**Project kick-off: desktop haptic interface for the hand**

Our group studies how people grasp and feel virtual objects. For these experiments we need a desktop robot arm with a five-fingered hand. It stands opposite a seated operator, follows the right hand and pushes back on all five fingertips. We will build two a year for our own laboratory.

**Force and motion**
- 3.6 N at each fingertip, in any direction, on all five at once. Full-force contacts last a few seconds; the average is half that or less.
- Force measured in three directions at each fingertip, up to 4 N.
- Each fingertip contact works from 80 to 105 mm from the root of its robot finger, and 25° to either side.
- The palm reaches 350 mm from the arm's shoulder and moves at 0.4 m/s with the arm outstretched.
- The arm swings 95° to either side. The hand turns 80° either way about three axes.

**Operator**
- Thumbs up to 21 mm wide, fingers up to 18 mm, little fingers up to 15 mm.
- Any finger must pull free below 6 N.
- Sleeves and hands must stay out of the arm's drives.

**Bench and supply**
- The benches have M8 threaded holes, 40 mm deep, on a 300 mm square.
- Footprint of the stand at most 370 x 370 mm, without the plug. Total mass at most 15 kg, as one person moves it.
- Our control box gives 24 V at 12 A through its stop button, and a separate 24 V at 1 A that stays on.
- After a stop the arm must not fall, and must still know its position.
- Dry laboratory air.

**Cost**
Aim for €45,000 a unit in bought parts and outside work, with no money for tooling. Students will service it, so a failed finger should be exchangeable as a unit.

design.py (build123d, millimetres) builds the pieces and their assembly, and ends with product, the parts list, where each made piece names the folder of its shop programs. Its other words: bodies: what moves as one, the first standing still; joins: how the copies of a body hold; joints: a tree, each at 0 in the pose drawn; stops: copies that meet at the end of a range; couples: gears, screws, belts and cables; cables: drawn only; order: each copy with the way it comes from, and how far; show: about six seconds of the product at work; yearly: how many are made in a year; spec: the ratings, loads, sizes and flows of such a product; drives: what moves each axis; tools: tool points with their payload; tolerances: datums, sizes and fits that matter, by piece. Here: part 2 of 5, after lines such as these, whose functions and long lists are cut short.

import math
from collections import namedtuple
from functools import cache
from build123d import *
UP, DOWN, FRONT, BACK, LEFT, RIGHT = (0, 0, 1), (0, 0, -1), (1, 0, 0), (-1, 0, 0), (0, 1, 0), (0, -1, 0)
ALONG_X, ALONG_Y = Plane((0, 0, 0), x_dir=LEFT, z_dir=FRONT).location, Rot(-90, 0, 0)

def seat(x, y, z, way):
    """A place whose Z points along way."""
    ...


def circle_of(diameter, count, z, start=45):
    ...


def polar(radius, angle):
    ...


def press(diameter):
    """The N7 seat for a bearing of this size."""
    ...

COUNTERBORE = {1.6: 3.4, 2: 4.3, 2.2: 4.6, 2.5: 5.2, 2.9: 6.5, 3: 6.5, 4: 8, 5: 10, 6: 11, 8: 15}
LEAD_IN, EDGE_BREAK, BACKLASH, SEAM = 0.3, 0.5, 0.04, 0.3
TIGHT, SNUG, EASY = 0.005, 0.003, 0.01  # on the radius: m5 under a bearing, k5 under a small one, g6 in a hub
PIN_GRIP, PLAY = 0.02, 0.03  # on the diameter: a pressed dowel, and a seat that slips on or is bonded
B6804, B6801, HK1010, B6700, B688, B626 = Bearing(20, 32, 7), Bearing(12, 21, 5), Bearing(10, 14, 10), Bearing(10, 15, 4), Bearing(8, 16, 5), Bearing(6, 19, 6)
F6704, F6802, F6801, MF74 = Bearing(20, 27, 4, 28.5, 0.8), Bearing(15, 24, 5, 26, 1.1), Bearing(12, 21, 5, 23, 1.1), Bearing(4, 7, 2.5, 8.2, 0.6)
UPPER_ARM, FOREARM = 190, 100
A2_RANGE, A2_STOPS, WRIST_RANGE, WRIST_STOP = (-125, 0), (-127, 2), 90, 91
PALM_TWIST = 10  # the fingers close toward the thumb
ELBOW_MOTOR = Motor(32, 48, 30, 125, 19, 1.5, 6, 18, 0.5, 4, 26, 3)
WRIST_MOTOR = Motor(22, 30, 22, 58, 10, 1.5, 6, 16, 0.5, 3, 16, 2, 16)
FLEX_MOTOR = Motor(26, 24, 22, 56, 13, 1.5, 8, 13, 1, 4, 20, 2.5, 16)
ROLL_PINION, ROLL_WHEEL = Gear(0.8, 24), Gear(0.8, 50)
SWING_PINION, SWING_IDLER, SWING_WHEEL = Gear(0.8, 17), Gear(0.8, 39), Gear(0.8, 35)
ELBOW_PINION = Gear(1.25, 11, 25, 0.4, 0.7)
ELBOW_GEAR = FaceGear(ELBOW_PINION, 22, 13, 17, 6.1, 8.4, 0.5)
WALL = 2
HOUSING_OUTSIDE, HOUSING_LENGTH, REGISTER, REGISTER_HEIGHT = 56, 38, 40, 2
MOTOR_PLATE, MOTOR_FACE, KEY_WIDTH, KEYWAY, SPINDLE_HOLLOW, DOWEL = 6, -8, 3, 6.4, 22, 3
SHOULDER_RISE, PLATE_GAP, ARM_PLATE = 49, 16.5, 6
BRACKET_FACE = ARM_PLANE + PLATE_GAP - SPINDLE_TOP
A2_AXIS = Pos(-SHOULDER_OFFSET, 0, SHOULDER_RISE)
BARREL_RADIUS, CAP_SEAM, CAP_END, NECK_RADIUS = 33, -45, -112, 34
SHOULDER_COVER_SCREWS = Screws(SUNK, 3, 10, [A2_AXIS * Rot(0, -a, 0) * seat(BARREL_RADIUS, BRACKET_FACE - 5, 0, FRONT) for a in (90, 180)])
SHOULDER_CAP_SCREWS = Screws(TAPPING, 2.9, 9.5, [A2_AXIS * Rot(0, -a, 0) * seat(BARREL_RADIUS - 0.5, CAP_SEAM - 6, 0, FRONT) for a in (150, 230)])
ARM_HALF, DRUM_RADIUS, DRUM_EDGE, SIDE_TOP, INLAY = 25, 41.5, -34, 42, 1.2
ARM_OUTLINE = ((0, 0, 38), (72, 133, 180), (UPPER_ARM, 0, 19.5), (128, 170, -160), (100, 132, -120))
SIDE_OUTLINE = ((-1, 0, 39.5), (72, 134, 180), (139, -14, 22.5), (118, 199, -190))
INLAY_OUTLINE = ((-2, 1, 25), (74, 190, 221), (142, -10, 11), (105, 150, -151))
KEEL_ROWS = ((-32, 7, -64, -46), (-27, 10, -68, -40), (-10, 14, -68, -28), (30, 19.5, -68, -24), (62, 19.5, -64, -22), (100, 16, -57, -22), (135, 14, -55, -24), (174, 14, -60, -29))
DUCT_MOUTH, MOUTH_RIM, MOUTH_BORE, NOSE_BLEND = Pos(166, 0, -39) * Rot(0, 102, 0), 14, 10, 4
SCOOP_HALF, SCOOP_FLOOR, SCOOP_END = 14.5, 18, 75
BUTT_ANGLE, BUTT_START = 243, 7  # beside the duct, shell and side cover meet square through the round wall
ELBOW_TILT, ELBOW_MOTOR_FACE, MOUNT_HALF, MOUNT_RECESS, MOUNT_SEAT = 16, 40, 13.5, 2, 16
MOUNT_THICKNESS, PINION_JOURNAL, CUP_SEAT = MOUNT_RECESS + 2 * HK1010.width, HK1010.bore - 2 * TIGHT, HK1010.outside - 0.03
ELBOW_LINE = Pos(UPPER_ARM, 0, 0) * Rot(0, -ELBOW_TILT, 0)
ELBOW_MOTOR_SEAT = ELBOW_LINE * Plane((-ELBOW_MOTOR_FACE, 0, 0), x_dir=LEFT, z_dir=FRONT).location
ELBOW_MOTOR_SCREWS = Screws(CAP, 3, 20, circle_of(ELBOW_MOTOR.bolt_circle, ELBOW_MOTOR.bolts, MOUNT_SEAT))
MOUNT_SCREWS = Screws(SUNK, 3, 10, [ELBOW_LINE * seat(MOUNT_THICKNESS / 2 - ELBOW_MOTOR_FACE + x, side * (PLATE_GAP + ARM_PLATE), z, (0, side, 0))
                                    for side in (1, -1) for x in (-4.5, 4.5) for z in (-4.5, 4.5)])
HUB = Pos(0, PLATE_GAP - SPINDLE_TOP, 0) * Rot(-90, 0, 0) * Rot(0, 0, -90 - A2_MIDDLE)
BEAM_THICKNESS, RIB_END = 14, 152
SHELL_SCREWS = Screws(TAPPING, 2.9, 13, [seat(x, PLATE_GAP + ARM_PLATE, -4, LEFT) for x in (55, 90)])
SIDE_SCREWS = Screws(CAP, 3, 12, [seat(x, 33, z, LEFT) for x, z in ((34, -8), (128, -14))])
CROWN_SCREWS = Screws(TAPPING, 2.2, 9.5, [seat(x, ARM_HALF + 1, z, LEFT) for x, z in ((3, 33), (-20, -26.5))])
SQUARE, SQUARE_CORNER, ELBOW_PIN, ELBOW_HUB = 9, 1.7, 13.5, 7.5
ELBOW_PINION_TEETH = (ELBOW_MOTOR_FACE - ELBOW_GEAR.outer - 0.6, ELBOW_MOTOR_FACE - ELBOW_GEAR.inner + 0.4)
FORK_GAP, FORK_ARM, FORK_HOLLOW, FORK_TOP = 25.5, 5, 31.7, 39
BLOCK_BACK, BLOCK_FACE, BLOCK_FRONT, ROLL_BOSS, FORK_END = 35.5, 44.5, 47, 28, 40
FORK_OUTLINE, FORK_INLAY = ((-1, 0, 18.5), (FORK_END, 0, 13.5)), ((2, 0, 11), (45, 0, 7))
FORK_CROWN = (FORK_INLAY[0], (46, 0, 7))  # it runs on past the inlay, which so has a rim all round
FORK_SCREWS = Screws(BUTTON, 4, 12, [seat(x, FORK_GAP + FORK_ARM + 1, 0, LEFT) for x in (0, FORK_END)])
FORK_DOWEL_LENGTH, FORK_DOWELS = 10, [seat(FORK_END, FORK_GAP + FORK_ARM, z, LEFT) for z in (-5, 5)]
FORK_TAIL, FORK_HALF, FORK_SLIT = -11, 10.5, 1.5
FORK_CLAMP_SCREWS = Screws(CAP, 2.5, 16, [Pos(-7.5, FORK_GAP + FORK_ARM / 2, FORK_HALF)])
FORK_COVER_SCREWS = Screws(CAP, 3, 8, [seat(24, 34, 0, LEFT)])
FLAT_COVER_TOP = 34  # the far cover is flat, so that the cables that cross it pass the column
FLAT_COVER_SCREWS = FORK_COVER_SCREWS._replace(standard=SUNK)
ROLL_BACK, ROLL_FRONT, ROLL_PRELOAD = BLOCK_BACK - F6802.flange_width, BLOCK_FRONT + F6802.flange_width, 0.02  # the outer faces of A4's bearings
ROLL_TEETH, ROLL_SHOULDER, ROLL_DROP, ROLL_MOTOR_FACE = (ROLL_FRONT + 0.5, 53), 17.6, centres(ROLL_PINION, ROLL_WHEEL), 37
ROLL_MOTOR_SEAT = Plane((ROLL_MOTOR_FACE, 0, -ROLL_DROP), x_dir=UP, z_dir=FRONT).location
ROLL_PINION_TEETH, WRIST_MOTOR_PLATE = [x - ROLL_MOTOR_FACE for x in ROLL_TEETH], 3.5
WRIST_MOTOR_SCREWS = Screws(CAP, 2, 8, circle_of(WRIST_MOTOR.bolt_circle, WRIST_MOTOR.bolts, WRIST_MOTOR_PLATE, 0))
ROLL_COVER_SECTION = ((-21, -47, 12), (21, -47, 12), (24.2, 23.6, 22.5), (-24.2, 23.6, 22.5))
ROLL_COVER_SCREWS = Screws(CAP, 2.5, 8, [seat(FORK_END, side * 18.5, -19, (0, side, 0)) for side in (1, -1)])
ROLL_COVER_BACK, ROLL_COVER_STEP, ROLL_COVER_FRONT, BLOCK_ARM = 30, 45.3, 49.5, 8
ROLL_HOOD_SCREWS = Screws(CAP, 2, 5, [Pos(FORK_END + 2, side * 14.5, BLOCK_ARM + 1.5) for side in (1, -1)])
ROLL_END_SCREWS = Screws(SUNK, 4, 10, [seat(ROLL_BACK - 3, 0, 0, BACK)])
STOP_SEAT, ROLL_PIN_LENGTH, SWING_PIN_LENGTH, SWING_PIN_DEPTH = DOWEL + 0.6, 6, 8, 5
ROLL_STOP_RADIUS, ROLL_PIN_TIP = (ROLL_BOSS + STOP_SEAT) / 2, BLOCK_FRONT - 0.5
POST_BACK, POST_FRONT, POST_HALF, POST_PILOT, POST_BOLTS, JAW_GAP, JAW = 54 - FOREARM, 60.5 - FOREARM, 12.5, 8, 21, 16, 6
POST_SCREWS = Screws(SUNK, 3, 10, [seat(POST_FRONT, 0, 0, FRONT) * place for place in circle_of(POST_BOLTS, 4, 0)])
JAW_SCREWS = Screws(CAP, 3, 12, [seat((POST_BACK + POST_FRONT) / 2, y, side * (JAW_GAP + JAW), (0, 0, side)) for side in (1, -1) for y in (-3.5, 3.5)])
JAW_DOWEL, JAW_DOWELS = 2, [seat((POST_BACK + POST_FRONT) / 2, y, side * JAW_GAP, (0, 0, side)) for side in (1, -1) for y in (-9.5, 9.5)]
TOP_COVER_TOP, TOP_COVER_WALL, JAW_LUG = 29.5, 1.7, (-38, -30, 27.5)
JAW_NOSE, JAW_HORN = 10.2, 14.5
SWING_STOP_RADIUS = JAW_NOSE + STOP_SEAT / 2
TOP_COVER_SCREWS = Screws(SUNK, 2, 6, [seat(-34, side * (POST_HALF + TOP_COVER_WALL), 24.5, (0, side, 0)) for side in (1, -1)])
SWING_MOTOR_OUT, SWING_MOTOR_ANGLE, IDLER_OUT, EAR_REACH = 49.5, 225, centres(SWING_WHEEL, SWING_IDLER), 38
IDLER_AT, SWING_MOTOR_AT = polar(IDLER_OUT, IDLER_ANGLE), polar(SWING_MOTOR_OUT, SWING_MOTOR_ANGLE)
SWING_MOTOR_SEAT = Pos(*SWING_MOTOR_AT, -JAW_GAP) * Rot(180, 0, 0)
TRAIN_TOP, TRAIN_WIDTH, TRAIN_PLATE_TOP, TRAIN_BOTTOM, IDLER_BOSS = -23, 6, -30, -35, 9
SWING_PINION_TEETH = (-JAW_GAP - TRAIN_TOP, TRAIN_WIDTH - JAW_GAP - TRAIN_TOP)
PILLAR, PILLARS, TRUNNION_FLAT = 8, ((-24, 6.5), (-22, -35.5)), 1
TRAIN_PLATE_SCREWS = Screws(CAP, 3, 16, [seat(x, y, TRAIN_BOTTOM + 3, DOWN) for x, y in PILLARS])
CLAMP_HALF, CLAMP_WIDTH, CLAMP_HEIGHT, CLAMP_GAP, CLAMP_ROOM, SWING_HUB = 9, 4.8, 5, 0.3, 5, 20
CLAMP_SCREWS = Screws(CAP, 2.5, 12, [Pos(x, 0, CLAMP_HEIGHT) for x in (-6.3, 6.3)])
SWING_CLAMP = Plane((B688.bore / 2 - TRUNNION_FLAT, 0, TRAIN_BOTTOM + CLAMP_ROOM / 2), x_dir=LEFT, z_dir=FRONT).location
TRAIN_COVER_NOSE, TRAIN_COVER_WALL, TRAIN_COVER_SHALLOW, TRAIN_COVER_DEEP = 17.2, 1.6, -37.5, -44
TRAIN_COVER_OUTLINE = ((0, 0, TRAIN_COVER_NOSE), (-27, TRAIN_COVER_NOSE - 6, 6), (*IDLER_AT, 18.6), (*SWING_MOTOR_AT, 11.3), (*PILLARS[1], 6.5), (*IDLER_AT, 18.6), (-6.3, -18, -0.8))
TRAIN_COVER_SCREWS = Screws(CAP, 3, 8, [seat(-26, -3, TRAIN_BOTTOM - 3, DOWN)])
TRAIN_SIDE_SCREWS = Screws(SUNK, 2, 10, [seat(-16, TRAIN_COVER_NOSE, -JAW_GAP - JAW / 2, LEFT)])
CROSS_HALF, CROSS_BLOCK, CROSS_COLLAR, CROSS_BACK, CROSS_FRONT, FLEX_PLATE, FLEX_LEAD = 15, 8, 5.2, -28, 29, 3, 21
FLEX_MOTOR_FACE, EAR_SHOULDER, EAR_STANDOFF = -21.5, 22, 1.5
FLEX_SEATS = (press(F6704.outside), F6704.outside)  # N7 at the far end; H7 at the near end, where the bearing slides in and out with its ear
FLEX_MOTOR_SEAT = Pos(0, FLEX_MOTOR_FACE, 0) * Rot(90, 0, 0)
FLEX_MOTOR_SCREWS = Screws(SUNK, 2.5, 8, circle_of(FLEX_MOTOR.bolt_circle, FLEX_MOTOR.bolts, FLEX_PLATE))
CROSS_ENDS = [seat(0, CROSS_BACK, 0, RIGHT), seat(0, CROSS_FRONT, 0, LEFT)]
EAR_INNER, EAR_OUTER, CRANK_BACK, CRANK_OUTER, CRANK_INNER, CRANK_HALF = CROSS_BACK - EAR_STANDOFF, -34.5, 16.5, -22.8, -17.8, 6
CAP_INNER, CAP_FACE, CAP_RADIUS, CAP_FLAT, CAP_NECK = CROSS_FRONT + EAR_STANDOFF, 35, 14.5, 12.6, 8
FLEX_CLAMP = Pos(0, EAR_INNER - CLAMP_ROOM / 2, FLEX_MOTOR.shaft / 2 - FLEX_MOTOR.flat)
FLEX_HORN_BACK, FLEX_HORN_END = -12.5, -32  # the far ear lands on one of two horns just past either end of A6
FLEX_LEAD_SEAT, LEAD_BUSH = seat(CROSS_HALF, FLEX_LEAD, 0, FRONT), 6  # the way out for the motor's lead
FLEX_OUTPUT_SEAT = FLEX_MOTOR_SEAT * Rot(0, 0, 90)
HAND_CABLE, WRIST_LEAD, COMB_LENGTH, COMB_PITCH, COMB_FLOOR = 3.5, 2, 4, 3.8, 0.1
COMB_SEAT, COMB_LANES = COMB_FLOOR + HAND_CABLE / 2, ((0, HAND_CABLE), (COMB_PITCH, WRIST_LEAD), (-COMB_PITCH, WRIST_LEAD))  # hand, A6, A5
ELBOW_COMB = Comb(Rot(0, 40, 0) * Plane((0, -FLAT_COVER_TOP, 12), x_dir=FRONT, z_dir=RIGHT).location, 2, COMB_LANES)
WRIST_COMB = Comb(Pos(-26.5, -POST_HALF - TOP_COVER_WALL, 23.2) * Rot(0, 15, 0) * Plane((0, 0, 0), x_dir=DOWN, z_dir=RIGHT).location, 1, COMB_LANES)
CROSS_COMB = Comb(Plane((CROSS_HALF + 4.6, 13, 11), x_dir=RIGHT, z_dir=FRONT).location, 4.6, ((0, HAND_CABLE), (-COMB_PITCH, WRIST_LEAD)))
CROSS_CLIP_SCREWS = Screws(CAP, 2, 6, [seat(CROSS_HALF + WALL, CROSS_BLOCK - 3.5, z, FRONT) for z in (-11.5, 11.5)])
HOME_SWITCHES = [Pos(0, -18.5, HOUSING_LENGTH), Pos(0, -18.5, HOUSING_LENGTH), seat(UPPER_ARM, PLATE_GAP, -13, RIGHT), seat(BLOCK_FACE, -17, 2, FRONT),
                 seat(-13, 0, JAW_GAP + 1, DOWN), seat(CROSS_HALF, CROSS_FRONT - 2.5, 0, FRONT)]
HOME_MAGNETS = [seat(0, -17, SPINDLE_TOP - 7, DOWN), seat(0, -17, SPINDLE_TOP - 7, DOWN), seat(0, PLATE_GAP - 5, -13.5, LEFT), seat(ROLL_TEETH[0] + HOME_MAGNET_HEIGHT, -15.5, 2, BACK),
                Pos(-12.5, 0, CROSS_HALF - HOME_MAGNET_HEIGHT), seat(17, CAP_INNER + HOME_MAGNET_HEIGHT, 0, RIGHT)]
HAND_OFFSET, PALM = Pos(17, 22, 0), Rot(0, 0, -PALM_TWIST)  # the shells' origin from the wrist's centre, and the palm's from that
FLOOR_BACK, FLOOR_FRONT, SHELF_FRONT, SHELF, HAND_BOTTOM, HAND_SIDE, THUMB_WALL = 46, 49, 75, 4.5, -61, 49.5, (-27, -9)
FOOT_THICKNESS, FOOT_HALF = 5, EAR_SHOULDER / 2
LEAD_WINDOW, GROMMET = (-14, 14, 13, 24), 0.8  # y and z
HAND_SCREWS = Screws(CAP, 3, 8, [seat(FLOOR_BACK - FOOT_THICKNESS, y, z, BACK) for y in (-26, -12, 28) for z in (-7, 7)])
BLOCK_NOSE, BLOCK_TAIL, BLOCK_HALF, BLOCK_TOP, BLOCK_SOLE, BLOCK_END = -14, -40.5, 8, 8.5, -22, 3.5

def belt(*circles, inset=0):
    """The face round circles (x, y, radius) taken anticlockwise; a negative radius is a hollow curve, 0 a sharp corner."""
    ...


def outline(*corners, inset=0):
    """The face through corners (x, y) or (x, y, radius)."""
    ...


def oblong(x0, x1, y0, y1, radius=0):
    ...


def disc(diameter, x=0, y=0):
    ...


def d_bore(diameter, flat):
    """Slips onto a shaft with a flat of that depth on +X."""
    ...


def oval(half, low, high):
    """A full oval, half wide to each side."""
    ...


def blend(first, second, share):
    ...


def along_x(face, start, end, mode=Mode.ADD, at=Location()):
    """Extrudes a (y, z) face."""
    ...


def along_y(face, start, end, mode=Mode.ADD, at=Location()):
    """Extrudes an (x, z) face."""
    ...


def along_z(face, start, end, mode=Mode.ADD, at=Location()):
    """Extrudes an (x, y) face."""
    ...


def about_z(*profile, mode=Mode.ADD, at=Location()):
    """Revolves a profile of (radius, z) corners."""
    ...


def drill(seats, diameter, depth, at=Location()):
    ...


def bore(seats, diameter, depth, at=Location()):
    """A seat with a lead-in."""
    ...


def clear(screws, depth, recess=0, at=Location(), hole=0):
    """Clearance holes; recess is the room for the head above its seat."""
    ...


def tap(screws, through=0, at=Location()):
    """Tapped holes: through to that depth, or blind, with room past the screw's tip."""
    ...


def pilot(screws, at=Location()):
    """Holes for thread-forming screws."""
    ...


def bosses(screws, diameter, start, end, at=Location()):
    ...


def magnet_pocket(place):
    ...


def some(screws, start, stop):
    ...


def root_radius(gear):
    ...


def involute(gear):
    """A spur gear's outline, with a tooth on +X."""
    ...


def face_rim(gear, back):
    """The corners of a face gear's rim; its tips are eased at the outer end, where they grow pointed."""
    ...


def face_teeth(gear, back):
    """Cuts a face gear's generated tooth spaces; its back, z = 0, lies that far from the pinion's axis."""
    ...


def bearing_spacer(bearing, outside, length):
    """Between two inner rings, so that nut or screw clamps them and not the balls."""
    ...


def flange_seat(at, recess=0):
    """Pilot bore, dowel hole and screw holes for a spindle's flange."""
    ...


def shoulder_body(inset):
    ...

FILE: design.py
def make_shoulder_cover():
    """Slides over the A2 motor from the far side."""
    with BuildPart() as cover:
        add(shoulder_body(0))
        along_y(disc(2 * (BARREL_RADIUS - WALL - SEAM)), CAP_SEAM - 12, CAP_SEAM, at=A2_AXIS)
        along_y(disc(2 * DRUM_RADIUS - 8), BRACKET_FACE - 0.5, BRACKET_FACE + 1, at=A2_AXIS)
        add(shoulder_body(WALL), mode=Mode.SUBTRACT)
        along_y(disc(2 * BARREL_RADIUS - 13), CAP_SEAM - 12, CAP_SEAM + WALL, Mode.SUBTRACT, A2_AXIS)
        bosses(SHOULDER_CAP_SCREWS, 8, -10, -3)
        bosses(SHOULDER_COVER_SCREWS, 8, HOUSING_OUTSIDE / 2 - BARREL_RADIUS, -1)
        clear(SHOULDER_COVER_SCREWS, 6, recess=0.3)
        pilot(SHOULDER_CAP_SCREWS)
    return cover.part


def make_shoulder_cap():
    length, inside = CAP_SEAM - SEAM - CAP_END, BARREL_RADIUS - WALL
    with BuildPart() as cap:
        about_z((0, 0), (BARREL_RADIUS, 0, 8), (BARREL_RADIUS, length), (inside, length), (inside, WALL, 6), (0, WALL), at=A2_AXIS * seat(0, CAP_END, 0, LEFT))
        clear(SHOULDER_CAP_SCREWS, 3, recess=1)
    return cap.part


# ================================================================ Upper arm

def elbow_bearing_seat(side):
    bore([seat(UPPER_ARM, side * PLATE_GAP, 0, (0, -side, 0))], press(B6801.outside), B6801.width)
    drill([seat(UPPER_ARM, side * PLATE_GAP, 0, (0, -side, 0))], 18, ARM_PLATE)


def make_arm_beam():
    """Carries the elbow from the A2 spindle; it is thick where the side cover's crown leaves room"""
    side_view, crest = belt((0, 0, 21), (85, 55, 92), (UPPER_ARM, 0, 15), (122, 114, -110)), PLATE_GAP + BEAM_THICKNESS
    with BuildPart() as beam:
        along_y(side_view, PLATE_GAP, PLATE_GAP + ARM_PLATE)
        along_y((side_view & belt(*SIDE_OUTLINE, inset=5.5)).face() & oblong(-30, RIB_END, -50, 50), PLATE_GAP + ARM_PLATE, crest)
        for window in (belt((46, -15, 4), (64, -17, 6)), belt((82, -18, 6), (110, -16, 8))):
            along_y(window, PLATE_GAP, crest, Mode.SUBTRACT)
        flange_seat(HUB, BEAM_THICKNESS - ARM_PLATE)
        elbow_bearing_seat(1)
        clear(some(MOUNT_SCREWS, 0, 4), ARM_PLATE)
        clear(SHELL_SCREWS, ARM_PLATE, recess=BEAM_THICKNESS - ARM_PLATE)
        tap(SIDE_SCREWS, through=17)
    return beam.part


def make_arm_cheek():
    """The elbow's far bearing plate"""
    with BuildPart() as cheek:
        along_y(belt((0, 0, 15), (-35, 11, 4), (-35, -11, 4)), -PLATE_GAP - ARM_PLATE, -PLATE_GAP, at=ELBOW_LINE)
        elbow_bearing_seat(-1)
        clear(some(MOUNT_SCREWS, 4, 8), ARM_PLATE)
    return cheek.part


def make_elbow_motor_mount():
    """Spaces beam and cheek; the gearhead's pilot lies in line with the pinion's two needle bearings"""
    with BuildPart() as mount:
        Box(2 * PLATE_GAP, 2 * MOUNT_HALF, MOUNT_THICKNESS, align=(Align.CENTER, Align.CENTER, Align.MIN))
        chamfer(mount.edges().filter_by(Axis.Z), 1)
        bore([seat(0, 0, 0, DOWN)], ELBOW_MOTOR.pilot + PLAY, MOUNT_RECESS)
        bore([Pos(0, 0, MOUNT_THICKNESS)], CUP_SEAT, MOUNT_THICKNESS)
        clear(ELBOW_MOTOR_SCREWS, MOUNT_SEAT, recess=MOUNT_THICKNESS - MOUNT_SEAT)
        tap(MOUNT_SCREWS, at=ELBOW_MOTOR_SEAT.inverse())
    return mount.part


def make_elbow_pinion():
    """Its hardened shank runs in two needle bearings, so that the gearhead gives torque alone; z from the gearhead's face"""
    start, (teeth, end), journal, neck = MOUNT_RECESS, ELBOW_PINION_TEETH, PINION_JOURNAL / 2, root_radius(ELBOW_PINION) - 0.05
    shoulder = MOUNT_THICKNESS + 0.2
    with BuildPart() as pinion:
        about_z((0, start), (journal - LEAD_IN, start), (journal, start + LEAD_IN), (journal, shoulder), (neck, shoulder), (neck, teeth), (0, teeth))
        along_z(involute(ELBOW_PINION), teeth, end)
        along_z(d_bore(ELBOW_MOTOR.shaft, ELBOW_MOTOR.flat), start, end, Mode.SUBTRACT)
    return pinion.part


def make_elbow_gear():
    """z from the near bearing"""
    back = PLATE_GAP
    with BuildPart() as gear:
        about_z((0, 0), (7.4, 0), (7.4, 0.5), (10, 0.5), (10, 5), (ELBOW_GEAR.outer, 5), *face_rim(ELBOW_GEAR, back), (ELBOW_GEAR.inner, ELBOW_HUB), (0, ELBOW_HUB))
        bore([Pos(0, 0, ELBOW_HUB)], B6801.bore + PLAY, ELBOW_HUB)
        face_teeth(ELBOW_GEAR, back)
        drill([seat(11, 0, back - ELBOW_PIN, FRONT)], 3, 22)
    return gear.part


def make_elbow_shaft():
    """Along z, with a square at each end for the fork's arms"""
    radius, end = B6801.bore / 2 + TIGHT, FORK_GAP + FORK_ARM - 0.2
    with BuildPart() as shaft:
        about_z((0, -FORK_GAP), (radius - LEAD_IN, -FORK_GAP), (radius, LEAD_IN - FORK_GAP), (radius, -PLATE_GAP), (7.4, -PLATE_GAP), (7.4, PLATE_GAP - ELBOW_HUB),
                (radius, PLATE_GAP - ELBOW_HUB), (radius, FORK_GAP - LEAD_IN), (radius - LEAD_IN, FORK_GAP), (0, FORK_GAP))
        along_z(outline(*square_corners(), inset=0.02), -end, end)
        tap(FORK_SCREWS._replace(seats=[seat(0, 0, side * (FORK_GAP + FORK_ARM + 1), (0, 0, side)) for side in (1, -1)]))
        drill([seat(7, 0, ELBOW_PIN, FRONT)], 3, 14)
    return shaft.part


def square_corners():
    return [(x * SQUARE / 2, y * SQUARE / 2, SQUARE_CORNER) for x, y in ((1, 1), (-1, 1), (-1, -1), (1, -1))]


@cache
def arm_body(inset):
    """The upper arm's skin, with the cable duct under it and the scoop that the wrist folds into."""
    rows = [(x, half - inset, low + inset, high - inset) for x, half, low, high in KEEL_ROWS]
    rows[0], rows[-1] = [(row[0] + inset, *row[1:]) for row in (rows[0], rows[-1])]
    with BuildPart() as body:
        along_y(belt(*ARM_OUTLINE, inset=inset), inset - ARM_HALF, ARM_HALF - inset)
        fillet(body.faces().sort_by(Axis.Y)[0].edges(), 3 - inset)
        loft([Plane.YZ.offset(x) * oval(half, low, high) for x, half, low, high in rows])
        wall = min(inset, 1.5)
        along_y(outline((-12 + wall, SCOOP_FLOOR - wall), (-12 + wall, 50), (-SCOOP_END - 5 - wall, 50), (-SCOOP_END - wall, SCOOP_FLOOR - wall, 3 + wall)),
                -SCOOP_HALF - wall, SCOOP_HALF + wall, Mode.SUBTRACT, ELBOW_LINE)
        groove = oblong(UPPER_ARM + 1 - inset / 2, UPPER_ARM + 25, -25, 25) - disc(2 * (ROLL_DROP - inset) - WRIST_MOTOR.head - 1, UPPER_ARM)
        along_y(groove.face(), -5 - 0.4 * inset, 5 + 0.4 * inset, Mode.SUBTRACT)  # the A4 motor passes round the end
    return body.part


@cache
def arm_skin():
    with BuildPart() as skin:
        add(arm_body(0))
        add(arm_body(WALL), mode=Mode.SUBTRACT)
        along_z(oblong(-11, 26, -16, 16), -1.5, 16, Mode.SUBTRACT, DUCT_MOUTH)
        about_z((MOUTH_BORE - 1, -9), (MOUTH_RIM, -4, 5), (MOUTH_RIM, 0, 1.5), (MOUTH_BORE - 1, 0), at=DUCT_MOUTH)  # the duct ends in a round, belled rim
        about_z((0, -10), (MOUTH_BORE - 4, -10), (MOUTH_BORE, -1), (MOUTH_BORE + 2, 1), (0, 1), mode=Mode.SUBTRACT, at=DUCT_MOUTH)
        along_x(disc(WRIST_MOTOR.head + 2, 0, -ROLL_DROP), UPPER_ARM - 23, UPPER_ARM + 20, Mode.SUBTRACT)  # room for the A4 motor
        along_y(disc(B6801.bore + 2, UPPER_ARM), -ARM_HALF, ARM_HALF, Mode.SUBTRACT)
    return skin.part


def near_side(gap, mode):
    """What belongs to the side cover: the near wall, and the near half of the underside."""
    along_y(oblong(-60, 230, -90, 60), ARM_HALF - WALL + gap, 60, mode)
    along_y(outline((-60, -90), (176 - gap, -90), (176 - gap, -20 - gap), (150, -20 - gap), (40, -34 - gap), (-60, -34 - gap)), gap, 60, mode)
    along_y(oblong(30, 40, gap, 10), BUTT_START + gap, 60, mode, Rot(0, -BUTT_ANGLE, 0))


def make_arm_shell():
    with BuildPart() as shell:
        add(arm_skin())
        near_side(0, Mode.SUBTRACT)
        along_y(disc(71.6), -ARM_HALF, -ARM_HALF + 4, Mode.SUBTRACT)
        bosses(SHELL_SCREWS, 8, 1 - ARM_HALF - PLATE_GAP - ARM_PLATE, -ARM_PLATE)
        bosses(CROWN_SCREWS, 7, -13, -WALL - 1)
        pilot(SHELL_SCREWS)
        pilot(CROWN_SCREWS)
    return shell.part


def crowned(base, top, start, shoulder, end, inset=0):
    """A raised cover along y: upright to its shoulder, then curving in to the top outline."""
    rows = [(start, 0), (shoulder, 0.02), (shoulder + 0.45 * (end - shoulder), 0.2), (shoulder + 0.8 * (end - shoulder), 0.55), (end, 0.9)]
    return Solid.make_loft([Plane.XZ.offset(-y) * belt(*blend(base, top, share), inset=inset).outer_wire() for y, share in rows])


def make_side_cover():
    with BuildPart() as parting:
        near_side(SEAM, Mode.ADD)
    x, z, radius = SIDE_OUTLINE[2]
    with BuildPart() as nose:
        about_z((0, -0.5), (radius + 2 * NOSE_BLEND, -0.5), (radius - 0.5, 0.3, NOSE_BLEND), (radius - 0.8, NOSE_BLEND + 1), (0, NOSE_BLEND + 1), at=seat(x, ARM_HALF, z, LEFT))
        along_y(belt(*ARM_OUTLINE, inset=0.3), 0, SIDE_TOP, Mode.INTERSECT)
    with BuildPart() as cover:
        add(arm_skin() & parting.part)
        along_y(outline((x, z), (UPPER_ARM, 0), (UPPER_ARM, 2 * SEAM), (x, z + 2 * SEAM)), ARM_HALF - 0.4, ARM_HALF, Mode.SUBTRACT)
        add(crowned(SIDE_OUTLINE, INLAY_OUTLINE, ARM_HALF - 0.5, 33, SIDE_TOP))
        add(nose.part)
        add(crowned(SIDE_OUTLINE, INLAY_OUTLINE, ARM_HALF - 3, 31, SIDE_TOP - INLAY - WALL, 4.5), mode=Mode.SUBTRACT)
        bosses(SIDE_SCREWS, 10, PLATE_GAP + BEAM_THICKNESS - 33, 7)
        bosses(CROWN_SCREWS, 7, -WALL - 1, 10.5)
        along_y(belt(*INLAY_OUTLINE, inset=-0.1), SIDE_TOP - INLAY, SIDE_TOP, Mode.SUBTRACT)
        along_y(oblong(24, 28.5, -4, 4, 1), SIDE_TOP - INLAY - 0.6, SIDE_TOP, Mode.SUBTRACT, Pos(INLAY_OUTLINE[0][0], 0, INLAY_OUTLINE[0][1]) * Rot(0, -130, 0))  # to lift the inlay
        clear(SIDE_SCREWS, 11, recess=9)
        clear(CROWN_SCREWS, WALL + 1, recess=16)
    return cover.part


def make_side_inlay():
    with BuildPart() as inlay:
        along_y(belt(*INLAY_OUTLINE, inset=SEAM - 0.1), SIDE_TOP - INLAY, SIDE_TOP + 0.6)
        chamfer(inlay.faces().sort_by(Axis.Y)[-1].edges(), 0.5)
    return inlay.part


def make_shoulder_drum():
    """Closes the gap to the shoulder and hoods the top of the arm's shell."""
    with BuildPart() as drum:
        along_y(disc(2 * DRUM_RADIUS), DRUM_EDGE, ARM_HALF - 0.7)
        fillet(drum.edges().sort_by(Axis.Y)[0], 2)
        along_y(belt(*ARM_OUTLINE, inset=-0.1), -ARM_HALF - 0.1, ARM_HALF, Mode.SUBTRACT)
        along_y(disc(2 * DRUM_RADIUS - 8), DRUM_EDGE, -ARM_HALF, Mode.SUBTRACT)
        along_y(outline((0, 0), polar(80, 205), polar(80, 270), polar(80, 340), polar(80, 56)), -ARM_HALF - 0.1, ARM_HALF, Mode.SUBTRACT)
        along_y(outline((0, 0), polar(80, 50), polar(80, 100)), -ARM_HALF - 0.1, 17, Mode.SUBTRACT)
    return drum.part


# ================================================================ Forearm

def make_fork_arm():
    """Its slit tail is clamped on the elbow shaft's square; a screw and two dowels hold the roll block."""
    inner, outer = FORK_GAP, FORK_GAP + FORK_ARM
    with BuildPart() as arm:
        along_y(outline((FORK_TAIL, -FORK_HALF, 1), (BLOCK_FACE + 1, -FORK_HALF, 5), (BLOCK_FACE + 1, FORK_HALF, 5), (FORK_TAIL, FORK_HALF, 1)), inner, outer)
        along_y(outline(*square_corners()), inner, outer, Mode.SUBTRACT)
        along_y(oblong(FORK_TAIL, 0, -FORK_SLIT / 2, FORK_SLIT / 2), inner, outer, Mode.SUBTRACT)
        tap(FORK_CLAMP_SCREWS)
        clear(FORK_CLAMP_SCREWS, FORK_HALF)
        clear(some(FORK_SCREWS, 1, 2), FORK_ARM + 1)
        drill(FORK_DOWELS, DOWEL - PIN_GRIP, FORK_ARM)
        tap(FORK_COVER_SCREWS, through=9)
    return arm.part


def stop_track(radius, middle):
    """The way of a stop pin round Z, to either side of the middle angle."""
    sweep = WRIST_STOP - math.degrees((STOP_SEAT - DOWEL) / 2 / radius)
    with BuildSketch(mode=Mode.PRIVATE) as track:
        SlotArc(Edge.make_circle(radius, Plane.XY, middle - sweep, middle + sweep), STOP_SEAT)
    return track.face()


def wrist_motor_seat(at):
    """The gearhead's pilot and screws."""
    along_z(disc(WRIST_MOTOR.pilot), 0, JAW, Mode.SUBTRACT, at)
    clear(WRIST_MOTOR_SCREWS, WRIST_MOTOR_PLATE, JAW - WRIST_MOTOR_PLATE, at)


def make_roll_block():
    """Joins the fork's arms. A4's two bearings stop on their flanges at the ends of one bore; the pinion has a bearing of its own in front of the motor."""
    sole, pocket = -ROLL_DROP - 13, BLOCK_FRONT - ROLL_MOTOR_FACE - WRIST_MOTOR_PLATE
    half = [(13.5, sole, 10), (15.5, -22), (15.5, -BLOCK_ARM, 3.2), (FORK_GAP, -BLOCK_ARM), (FORK_GAP, BLOCK_ARM)]
    with BuildPart() as block:
        along_x(outline(*half, *[(-c[0], *c[1:]) for c in half[::-1]]), BLOCK_BACK, BLOCK_FACE)
        along_x(belt((0, 0, ROLL_BOSS / 2), (0, -ROLL_DROP, 12.5)), BLOCK_BACK, BLOCK_FRONT)
        for side in (1, -1):
            along_x(oblong(side * (ROLL_BOSS / 2 - 0.5), side * (ROLL_STOP_RADIUS + 3), -BLOCK_ARM, -0.8), BLOCK_FACE, ROLL_FRONT)  # the stop pin's seats
        along_x(stop_track(ROLL_STOP_RADIUS, 90), BLOCK_FACE, ROLL_FRONT, Mode.SUBTRACT)
        bore([seat(BLOCK_FRONT, 0, 0, FRONT), seat(BLOCK_BACK, 0, 0, BACK)], press(F6802.outside), (BLOCK_FRONT - BLOCK_BACK) / 2)
        bore([seat(BLOCK_FRONT, 0, -ROLL_DROP, FRONT)], press(F6801.outside), pocket)
        along_z(disc(WRIST_MOTOR.head + 0.5), BLOCK_BACK - ROLL_MOTOR_FACE, 0, Mode.SUBTRACT, ROLL_MOTOR_SEAT)
        wrist_motor_seat(ROLL_MOTOR_SEAT)
        for side in (0, 180):
            tap(some(FORK_SCREWS, 1, 2), at=Rot(side, 0, 0))
            drill(FORK_DOWELS, DOWEL - PIN_GRIP, FORK_DOWEL_LENGTH + 1, at=Rot(side, 0, 0))
        tap(ROLL_COVER_SCREWS)
        tap(ROLL_HOOD_SCREWS)
    return block.part


def make_roll_wheel():
    """The A4 shaft with its wheel; z along the forearm."""
    radius, spigot, face, start, hub = F6802.bore / 2 + TIGHT, POST_PILOT / 2 - EASY, POST_BACK + FOREARM, ROLL_BACK + 0.3, POST_BOLTS / 2 + 3
    with BuildPart() as wheel:
        about_z((0, start), (radius - LEAD_IN, start), (radius, start + LEAD_IN), (radius, ROLL_FRONT), (ROLL_SHOULDER / 2, ROLL_FRONT), (ROLL_SHOULDER / 2, ROLL_TEETH[1]),
                (hub, ROLL_TEETH[1]), (hub, face), (spigot, face), (spigot, face + 2 - LEAD_IN), (spigot - LEAD_IN, face + 2), (0, face + 2))
        along_z(involute(ROLL_WHEEL), *ROLL_TEETH)
        tap(ROLL_END_SCREWS._replace(seats=[seat(0, 0, ROLL_BACK - 3, DOWN)]))
        tap(POST_SCREWS._replace(seats=circle_of(POST_BOLTS, 4, face)), through=face - ROLL_TEETH[0])
        magnet_pocket(Rot(0, -90, 0) * HOME_MAGNETS[3])
        drill([Pos(-ROLL_STOP_RADIUS, 0, ROLL_TEETH[1])], DOWEL, ROLL_TEETH[1] - ROLL_TEETH[0])
    return wheel.part


def make_roll_spacer():
    """It is a little short, so that the end screw preloads the two bearings"""
    return bearing_spacer(F6802, ROLL_SHOULDER, ROLL_FRONT - ROLL_BACK - 2 * F6802.width - ROLL_PRELOAD)


def make_roll_retainer():
    """Clamps the inner rings of A4"""
    with BuildPart() as retainer:
        about_z((0, -3), (ROLL_SHOULDER / 2, -3), (ROLL_SHOULDER / 2, -1), (ROLL_SHOULDER / 2 - 1, 0), (0, 0))
        clear(ROLL_END_SCREWS._replace(seats=[Pos()]), 3)
    return retainer.part


def wrist_pinion(gear, teeth, bearing, shoulder, way):
    """Keyed to the shaft's flat and bonded; its journal leads from the shoulder, that way along z, into a bearing of its own."""
    radius, collar, end = bearing.bore / 2 + TIGHT, bearing.bore / 2 + 0.14 * (bearing.outside - bearing.bore), shoulder + way * bearing.width
    with BuildPart() as pinion:
        about_z((0, teeth[way < 0]), (collar, teeth[way < 0]), (collar, shoulder), (radius, shoulder), (radius, end - way * LEAD_IN), (radius - LEAD_IN, end), (0, end))
        along_z(involute(gear), *teeth)
        along_z(d_bore(WRIST_MOTOR.shaft, WRIST_MOTOR.flat), 0, 2 * WRIST_MOTOR.shaft_length, Mode.SUBTRACT)
    return pinion.part


def make_roll_pinion():
    """z from the gearhead's face."""
    return wrist_pinion(ROLL_PINION, ROLL_PINION_TEETH, F6801, ROLL_FRONT - ROLL_MOTOR_FACE, -1)

def make_swing_pinion():
    """z from the gearhead's face"""
    return wrist_pinion(SWING_PINION, SWING_PINION_TEETH, B6700, -JAW_GAP - TRAIN_PLATE_TOP, 1)


def fork_cover_body():
    """Hollow for the fork's arm, its washers and the head of its clamp screw."""
    add(crowned(FORK_OUTLINE, FORK_CROWN, FORK_GAP, 31, FORK_TOP))
    along_y(belt(*FORK_OUTLINE, inset=1.7), FORK_GAP, FORK_HOLLOW, Mode.SUBTRACT)
    bosses(FORK_COVER_SCREWS, 10, FORK_GAP + FORK_ARM - FLAT_COVER_TOP, -1)


def make_fork_cover():
    with BuildPart() as cover:
        fork_cover_body()
        along_y(belt((0, 0, 11), (FORK_END, 0, 7)), FORK_HOLLOW, 35.5, Mode.SUBTRACT)
        bosses(FORK_COVER_SCREWS, 10, FORK_HOLLOW - FLAT_COVER_TOP, 2)
        along_y(belt(*FORK_INLAY, inset=-0.1), FORK_TOP - INLAY, FORK_TOP, Mode.SUBTRACT)
        seam = Solid.make_box(80, 20, 2 * SEAM, Plane((-25, FORK_GAP, -SEAM))) - crowned(FORK_OUTLINE, FORK_CROWN, FORK_GAP, 31, FORK_TOP, 0.5)
        add(seam, mode=Mode.SUBTRACT)
        clear(FORK_COVER_SCREWS, 4, recess=5)
    return cover.part


def cable_comb(comb, at=Location()):
    """Snap seats that grip cables side by side."""
    places, top = [x for x, diameter in comb.lanes], COMB_FLOOR + HAND_CABLE
    along_y(outline((min(places) - 2.8, -comb.foot), (max(places) + 2.8, -comb.foot), (max(places) + 2.8, top, 0.5), (min(places) - 2.8, top, 0.5)), -COMB_LENGTH / 2, COMB_LENGTH / 2, at=at * comb.place)
    for x, diameter in comb.lanes:
        along_y(disc(diameter, x, COMB_SEAT), -COMB_LENGTH, COMB_LENGTH, Mode.SUBTRACT, at * comb.place)
        along_y(outline((x - 0.4 * diameter, COMB_SEAT), (x + 0.4 * diameter, COMB_SEAT), (x + 0.4 * diameter, top), (x - 0.4 * diameter, top)), -COMB_LENGTH, COMB_LENGTH, Mode.SUBTRACT, at * comb.place)


def make_flat_fork_cover():
    """The far cover; its comb grips the wrist's three cables just past the elbow's axis"""
    with BuildPart() as cover:
        fork_cover_body()
        along_y(oblong(-30, 70, -30, 30), FLAT_COVER_TOP, FORK_TOP, Mode.SUBTRACT)
        drill([place * Pos(0, 0, 3) for place in FORK_SCREWS.seats], COUNTERBORE[FORK_SCREWS.size] + 0.4, 3)
        clear(FLAT_COVER_SCREWS, 4)
        cable_comb(ELBOW_COMB, Rot(180, 0, 0))
    return cover.part


def make_fork_inlay():
    with BuildPart() as inlay:
        along_y(belt(*FORK_INLAY, inset=SEAM - 0.1), FORK_TOP - INLAY, FORK_TOP + 0.6)
        chamfer(inlay.faces().sort_by(Axis.Y)[-1].edges(), 0.5)
    return inlay.part


def make_roll_cover():
    """Guards the A4 gears from below."""
    with BuildPart() as cover:
        along_x(outline(*ROLL_COVER_SECTION), ROLL_COVER_BACK, ROLL_TEETH[1])
        along_x(outline(*ROLL_COVER_SECTION, inset=1.6), ROLL_COVER_BACK, 60, Mode.SUBTRACT)
        bosses(ROLL_COVER_SCREWS, 7.5, -3, 2.5)
        along_y(outline((25, -BLOCK_ARM - 1.5), (ROLL_COVER_STEP, -BLOCK_ARM - 1.5), (ROLL_COVER_STEP, -SEAM), (ROLL_COVER_FRONT, -SEAM), (ROLL_COVER_FRONT, -22), (60, -22), (60, 30), (25, 30)),
                -30, 30, Mode.SUBTRACT)
        along_y(outline((29, -36), (29, -48), (41, -48)), -30, 30, Mode.SUBTRACT)
        clear(ROLL_COVER_SCREWS, 3, recess=5)
    return cover.part


def make_roll_hood():
    """Guards the A4 wheel from above; it tapers to the back, where the upper arm comes close when the elbow folds."""
    with BuildPart() as hood:
        along_x(outline(*ROLL_COVER_SECTION), BLOCK_BACK, ROLL_COVER_FRONT)
        about_z((0, BLOCK_BACK + 1.5), (15.4, BLOCK_BACK + 1.5), (20.4, FORK_END + 1.5), (25.5, ROLL_COVER_FRONT), (0, ROLL_COVER_FRONT), mode=Mode.INTERSECT, at=ALONG_X)
        along_x(outline(*ROLL_COVER_SECTION, inset=1.6), BLOCK_FRONT, ROLL_COVER_FRONT, Mode.SUBTRACT)
        along_x(disc(ROLL_BOSS + 0.6), BLOCK_BACK, ROLL_COVER_FRONT, Mode.SUBTRACT)
        along_x(disc(2 * ROLL_STOP_RADIUS + DOWEL + 1.4), ROLL_PIN_TIP - 0.7, ROLL_COVER_FRONT, Mode.SUBTRACT)
        along_x(oblong(-20, 20, -1, BLOCK_ARM), BLOCK_BACK, BLOCK_FRONT, Mode.SUBTRACT)
        along_y(outline((25, BLOCK_ARM), (ROLL_COVER_STEP, BLOCK_ARM), (ROLL_COVER_STEP, 0), (60, 0), (60, -50), (25, -50)), -30, 30, Mode.SUBTRACT)
        clear(ROLL_HOOD_SCREWS, 2, recess=12)
    return hood.part


# ================================================================ Wrist

def make_wrist_post():
    with BuildPart() as post:
        along_x(oblong(-POST_HALF, POST_HALF, -JAW_GAP, JAW_GAP), POST_BACK, POST_FRONT)
        bore([seat(POST_BACK, 0, 0, BACK)], POST_PILOT, POST_FRONT - POST_BACK)
        clear(POST_SCREWS, POST_FRONT - POST_BACK)
        tap(JAW_SCREWS)
        drill(JAW_DOWELS, JAW_DOWEL - PIN_GRIP, 4.5)
    return post.part


def trunnion_seat(side):
    bore([seat(0, 0, side * JAW_GAP, (0, 0, -side))], press(B688.outside), B688.width)
    drill([seat(0, 0, side * JAW_GAP, (0, 0, -side))], 13, JAW)


def make_upper_jaw():
    """A lug on its back takes the top cover's screws, and a horn to each side of its nose stops A5."""
    start, end, top = JAW_LUG
    with BuildPart() as jaw:
        half = [(2, JAW_NOSE - 1), (-1.2, JAW_HORN), (-6, JAW_HORN, 3), (-12, POST_HALF, 6), (POST_BACK, POST_HALF, 1)]
        along_z(outline(*half, *[(c[0], -c[1], *c[2:]) for c in half[::-1]]), JAW_GAP, JAW_GAP + JAW)
        along_z(disc(2 * JAW_NOSE), JAW_GAP, JAW_GAP + JAW)
        along_z(stop_track(SWING_STOP_RADIUS, 0), JAW_GAP, JAW_GAP + JAW, Mode.SUBTRACT)
        along_z(oblong(start, end, -POST_HALF, POST_HALF), JAW_GAP + JAW, top)
        trunnion_seat(1)
        clear(some(JAW_SCREWS, 0, 2), JAW)
        drill(JAW_DOWELS[:2], JAW_DOWEL + PLAY, -JAW)
        tap(TOP_COVER_SCREWS)
        drill([HOME_SWITCHES[4] * Pos(0, 0, 1)], 6, 1)
    return jaw.part


def lower_jaw_outline(inset=0):
    return belt((0, 0, POST_HALF), (POST_BACK + 1, POST_HALF - 1, 1), (*SWING_MOTOR_AT, WRIST_MOTOR.head / 2), (*PILLARS[1], PILLAR / 2 + 0.5), (-5, -22, -8), inset=inset)


def make_lower_jaw():
    """Also carries the A5 motor, and the upper end of the idler's pin."""
    with BuildPart() as jaw:
        along_z(lower_jaw_outline(), -JAW_GAP - JAW, -JAW_GAP)
        along_z(disc(IDLER_BOSS, *IDLER_AT), TRAIN_TOP, -JAW_GAP - JAW)
        trunnion_seat(-1)
        clear(some(JAW_SCREWS, 2, 4), JAW)
        drill(JAW_DOWELS[2:], JAW_DOWEL + PLAY, -JAW)
        wrist_motor_seat(SWING_MOTOR_SEAT)
        bore([seat(*IDLER_AT, TRAIN_TOP, DOWN)], B626.bore - PIN_GRIP, -JAW_GAP - TRAIN_TOP)
        tap(TRAIN_PLATE_SCREWS, through=TRAIN_PLATE_SCREWS.length)
        tap(TRAIN_SIDE_SCREWS)
    return jaw.part


def make_train_plate():
    """Stands on two pillars under the A5 gears, and holds the lower ends of the idler's pin and of the pinion"""
    idler_foot = TRAIN_TOP - TRAIN_WIDTH
    with BuildPart() as plate:
        along_z(belt((*PILLARS[0], PILLAR / 2 + 0.5), (*SWING_MOTOR_AT, B6700.outside / 2 + 1.8), (*PILLARS[1], PILLAR / 2 + 0.5)), TRAIN_BOTTOM, TRAIN_PLATE_TOP)
        along_z(disc(IDLER_BOSS, *IDLER_AT), TRAIN_PLATE_TOP, idler_foot)
        for pillar in PILLARS:
            along_z(disc(PILLAR, *pillar), TRAIN_PLATE_TOP, -JAW_GAP - JAW)
        bore([Pos(*IDLER_AT, idler_foot)], B626.bore + PLAY, idler_foot - TRAIN_BOTTOM)
        bore([Pos(*SWING_MOTOR_AT, TRAIN_PLATE_TOP)], press(B6700.outside), B6700.width)
        drill([Pos(*SWING_MOTOR_AT, TRAIN_PLATE_TOP)], B6700.outside - 2, TRAIN_PLATE_TOP - TRAIN_BOTTOM)
        clear(TRAIN_PLATE_SCREWS, -JAW_GAP - JAW - TRAIN_BOTTOM, recess=3)
        tap(TRAIN_COVER_SCREWS, through=TRAIN_COVER_SCREWS.length)
    return plate.part


def make_wrist_cross():
    """Turns on A5. Its barrel holds the A6 motor and, at its ends, the hand's two bearings; a flat on its front takes the home switch."""
    radius, end = B688.bore / 2 + SNUG, B688.bore / 2 - EASY
    with BuildPart() as cross:
        along_y(belt((0, 0, CROSS_HALF), (-CROSS_HALF + 1, CROSS_HALF - 1, 1), (-CROSS_HALF + 1, 1 - CROSS_HALF, 1)), CROSS_BACK, -CROSS_BLOCK)
        for side in (1, -1):
            landing = [(Rot(0, WRIST_STOP, 0) * Pos(x, 0, -CRANK_HALF)).position for x in (10, 20)]
            horn = outline(*[(point.X, side * point.Z) for point in landing], (FLEX_HORN_BACK, side * landing[1].Z), (FLEX_HORN_BACK, side * landing[0].Z))
            along_y(((horn & oblong(-20, 0, -CROSS_HALF, CROSS_HALF)) - disc(F6704.flange + 0.4)).face(), FLEX_HORN_END, CROSS_BACK)
        along_y(oblong(-CROSS_HALF, CROSS_HALF, -CROSS_HALF, CROSS_HALF), -CROSS_BLOCK, CROSS_BLOCK)
        along_y(belt((0, 0, CROSS_HALF), (CROSS_HALF, -4, 0), (CROSS_HALF, 4, 0)), CROSS_BLOCK, CROSS_FRONT)
        along_z(disc(2 * CROSS_COLLAR), -JAW_GAP, JAW_GAP)
        about_z((0, TRAIN_BOTTOM), (end - LEAD_IN, TRAIN_BOTTOM), (end, TRAIN_BOTTOM + LEAD_IN), (end, TRAIN_TOP), (radius, -JAW_GAP - JAW), (radius, JAW_GAP + JAW - LEAD_IN),
                (radius - LEAD_IN, JAW_GAP + JAW), (0, JAW_GAP + JAW))
        along_z(oblong(B688.bore / 2 - TRUNNION_FLAT, 6, -6, 6), TRAIN_BOTTOM, TRAIN_TOP, Mode.SUBTRACT)
        along_y(disc(FLEX_MOTOR.head + 0.3), FLEX_MOTOR_FACE, CROSS_FRONT, Mode.SUBTRACT)
        for cross_end, size in zip(CROSS_ENDS, FLEX_SEATS):
            bore([cross_end], size, FLEX_MOTOR_FACE - FLEX_PLATE - CROSS_BACK)
        along_z(disc(FLEX_MOTOR.pilot), 0, FLEX_PLATE, Mode.SUBTRACT, FLEX_MOTOR_SEAT)
        clear(FLEX_MOTOR_SCREWS, FLEX_PLATE, at=FLEX_MOTOR_SEAT)
        drill([FLEX_LEAD_SEAT], LEAD_BUSH, 4)
        magnet_pocket(HOME_MAGNETS[4])
        drill([Pos(SWING_STOP_RADIUS, 0, CROSS_HALF)], DOWEL - PIN_GRIP, SWING_PIN_DEPTH + 0.5)
        tap(CROSS_CLIP_SCREWS)
    return cross.part


def make_cross_clip():
    """Grips the hand's cable and the A6 lead between their bends for A5 and A6"""
    with BuildPart() as clip:
        along_x(oblong(0.5, CROSS_HALF, -CROSS_HALF, CROSS_HALF, 2), CROSS_HALF, CROSS_HALF + WALL)
        cable_comb(CROSS_COMB)
        clear(CROSS_CLIP_SCREWS, WALL)
    return clip.part


def make_shaft_clamp():
    with BuildPart() as clamp:
        along_z(oblong(-CLAMP_HALF, CLAMP_HALF, -CLAMP_WIDTH / 2, CLAMP_WIDTH / 2, 1), 0, CLAMP_HEIGHT)
        clear(CLAMP_SCREWS, CLAMP_HEIGHT)
    return clamp.part


def clamp_seat(at, end):
    """The step that bares a shaft's flat for the clamp; it lies a little under the flat, and runs from -x to end."""
    along_y(outline((-20, -CLAMP_GAP), (end, -CLAMP_GAP, 1.6), (end, 12), (-20, 12)), -CLAMP_ROOM / 2, CLAMP_ROOM / 2, Mode.SUBTRACT, at)
    tap(CLAMP_SCREWS, at=at)


def make_swing_wheel():
    with BuildPart() as wheel:
        along_z(involute(SWING_WHEEL), TRAIN_TOP - TRAIN_WIDTH, TRAIN_TOP)
        along_z(disc(SWING_HUB), TRAIN_BOTTOM, TRAIN_TOP - TRAIN_WIDTH)
        along_z(d_bore(B688.bore, TRUNNION_FLAT), TRAIN_BOTTOM, TRAIN_TOP, Mode.SUBTRACT)
        clamp_seat(SWING_CLAMP, SWING_HUB)
    return wheel.part


def make_swing_idler():
    with BuildPart() as idler:
        along_z(involute(SWING_IDLER), -TRAIN_WIDTH, 0)
        bore([Pos()], B626.outside - 2 * TIGHT, B626.width)
    return idler.part


def make_wrist_top_cover():
    half, top, jaw_top = POST_HALF + TOP_COVER_WALL, TOP_COVER_TOP, JAW_GAP + JAW + 0.3
    with BuildPart() as cover:
        along_y(outline((POST_BACK, JAW_GAP + 0.5), (-22, JAW_GAP + 0.5), (-15, top), (POST_BACK, top)), -half, half)
        fillet(cover.faces().sort_by(Axis.Z)[-1].edges(), 1.2)
        along_y(outline((POST_BACK - 1, JAW_GAP), (-10, JAW_GAP), (-10, jaw_top), (-21, jaw_top), (-18.5, top - TOP_COVER_WALL), (POST_BACK - 1, top - TOP_COVER_WALL)),
                -POST_HALF - 0.05, POST_HALF + 0.05, Mode.SUBTRACT)
        cable_comb(WRIST_COMB)
        clear(TOP_COVER_SCREWS, 2)
    return cover.part


def make_train_cover():
    """Shuts in the A5 gears from below; it is deep only at its near back corner, which the hand never reaches."""
    top, shallow, deep, wall = -JAW_GAP, TRAIN_COVER_SHALLOW, TRAIN_COVER_DEEP, TRAIN_COVER_WALL
    with BuildPart() as cover:
        along_z(belt(*TRAIN_COVER_OUTLINE), deep, top)
        fillet(cover.faces().sort_by(Axis.Z)[0].edges(), 5)
        along_x(outline((-60, shallow), (-20, shallow), (-14, deep), (-60, deep)), -50, 20, Mode.SUBTRACT)
        along_y(outline((20, shallow), (-10, shallow), (-17, deep), (20, deep)), -50, 20, Mode.SUBTRACT)
        along_z(belt(*TRAIN_COVER_OUTLINE, inset=wall), shallow + wall + 0.2, top, Mode.SUBTRACT)
        along_z(lower_jaw_outline(-0.6), top - JAW - 0.3, top, Mode.SUBTRACT)
        along_z(oblong(-50, PILLARS[1][0] + 1, -50, -30), top - JAW - 0.3, top, Mode.SUBTRACT)
        drill(JAW_SCREWS.seats[2:], COUNTERBORE[JAW_SCREWS.size] + 1, -3.5)
        bosses(TRAIN_COVER_SCREWS, 9, -3, 0)
        bosses(TRAIN_SIDE_SCREWS, 5.6, POST_HALF - TRAIN_COVER_NOSE, -1)
        clear(TRAIN_COVER_SCREWS, 3, recess=10)
        clear(TRAIN_SIDE_SCREWS, 5)
    return cover.part


def wrist_cap_outline(inset=0):
    return (disc(2 * (CAP_RADIUS - inset)) & oblong(inset - CAP_FLAT, 20, -20, 20)).face()


def make_wrist_inlay():
    """Covers the A6 motor's encoder, in the hub of the hand's near ear."""
    with BuildPart() as inlay:
        along_y(wrist_cap_outline(1.5), CAP_FACE, CAP_FACE + INLAY)
        chamfer(inlay.faces().sort_by(Axis.Y)[-1].edges(), 0.4)
    return inlay.part


# ================================================================ Hand

def finger_base(finger):
    """A finger's frame in the palm's."""
    return Pos(*finger.pivot) * Rot(-finger.fan, 0, 0) * Rot(0, 0, finger.twist)


def on_seat(finger, across, under=0, radius=0):
    """A corner (y, z) of the hand base, measured from the middle of a finger's seat."""
    point = (Pos(*finger.pivot) * Rot(-finger.fan, 0, 0) * Pos(0, across, BLOCK_SOLE - under)).position
    return (point.Y, point.Z, radius) if radius else (point.Y, point.Z)


def on_foot(x, y):
    """A point of the palm's frame in the hand's plan."""
    return tuple((HAND_OFFSET * PALM * Pos(x, y)).position)[:2]


def at_foot(x, y):
    """Where the palm's plane x crosses the line y of the hand's plan."""
    start = on_foot(x, 0)
    return start[0] + (y - start[1]) * math.tan(math.radians(PALM_TWIST)), y


def ear_hub(end):
    """Reaches from an ear into the bearing at this end of the cross."""
    radius, shoulder, tip = F6704.bore / 2 + TIGHT, F6704.flange_width, F6704.flange_width - F6704.width
    about_z((0, tip), (radius - LEAD_IN, tip), (radius, tip + LEAD_IN), (radius, shoulder), (EAR_SHOULDER / 2, shoulder), (EAR_SHOULDER / 2, EAR_STANDOFF), (0, EAR_STANDOFF), at=end)


def make_hand_bracket():
    """The far ear, which is clamped on the A6 shaft's flat; it is cranked inward to pass the A5 motor, and its foot is skewed by the palm's twist"""
    heel, radius = FLOOR_BACK - FOOT_THICKNESS, EAR_SHOULDER / 2
    crank = [(math.sqrt(EAR_REACH ** 2 - y ** 2), y) for y in (EAR_OUTER, EAR_INNER, CRANK_OUTER)]
    side = [(0, radius), (CRANK_BACK - 6, CRANK_HALF, 6), (40, CRANK_HALF, 6), (47, FOOT_HALF), (80, FOOT_HALF)]
    with BuildPart() as bracket:
        along_z(outline((0, EAR_OUTER), *crank[:2], (*crank[2], 3.2), at_foot(FLOOR_BACK, CRANK_OUTER), on_foot(FLOOR_BACK, -7.5), on_foot(heel, -7.5), (*at_foot(heel, CRANK_INNER), 3.2),
                        (CRANK_BACK + 4, CRANK_INNER), (CRANK_BACK, CRANK_INNER - 4), (CRANK_BACK, EAR_INNER), (0, EAR_INNER)), -FOOT_HALF, FOOT_HALF)
        along_y(outline(*side, *[(c[0], -c[1], *c[2:]) for c in side[::-1]]), EAR_OUTER, 20, Mode.INTERSECT)
        along_y(disc(EAR_SHOULDER), EAR_OUTER, EAR_INNER)
        ear_hub(CROSS_ENDS[0])
        along_z(d_bore(FLEX_MOTOR.shaft, FLEX_MOTOR.flat), 0, 20, Mode.SUBTRACT, FLEX_OUTPUT_SEAT)
        clamp_seat(FLEX_CLAMP, CLAMP_HALF + 1.6)
        clear(some(HAND_SCREWS, 0, 4), FOOT_THICKNESS, at=HAND_OFFSET * PALM)
    return bracket.part


def make_hand_ear():
    """The near ear. Its hub is hollow for the A6 motor's encoder; its screw holes let its bearing be pushed home in the cross before it is tightened."""
    heel, neck = FLOOR_BACK - FOOT_THICKNESS, CAP_NECK
    side = [(0, neck), (42, neck, 6), (50, FOOT_HALF), (80, FOOT_HALF)]
    with BuildPart() as ear:
        along_z(outline((0, CAP_INNER), at_foot(FLOOR_BACK, CAP_INNER), on_foot(FLOOR_BACK, 32), on_foot(heel, 32), (*at_foot(heel, CAP_FACE), 3.2), (0, CAP_FACE)), -FOOT_HALF, FOOT_HALF)
        along_y(outline(*side, *[(c[0], -c[1], *c[2:]) for c in side[::-1]]), CAP_INNER, 60, Mode.INTERSECT)
        along_y(wrist_cap_outline(), CAP_INNER, CAP_FACE)
        fillet(ear.edges().filter_by(Axis.Y).filter_by_position(Axis.X, 5, CAP_RADIUS), 3.2)
        ear_hub(CROSS_ENDS[1])
        along_y(disc(FLEX_MOTOR.encoder + 0.6), 0, CAP_FACE, Mode.SUBTRACT)
        clear(some(HAND_SCREWS, 4, 6), FOOT_THICKNESS, at=HAND_OFFSET * PALM)
        magnet_pocket(HOME_MAGNETS[5])
    return ear.part


def window_edge(inset=0):
    y0, y1, z0, z1 = LEAD_WINDOW
    return outline((y0, z0, 5), (y1, z0, 5), (y1, z1, 5), (y0, z1, 5), inset=inset)
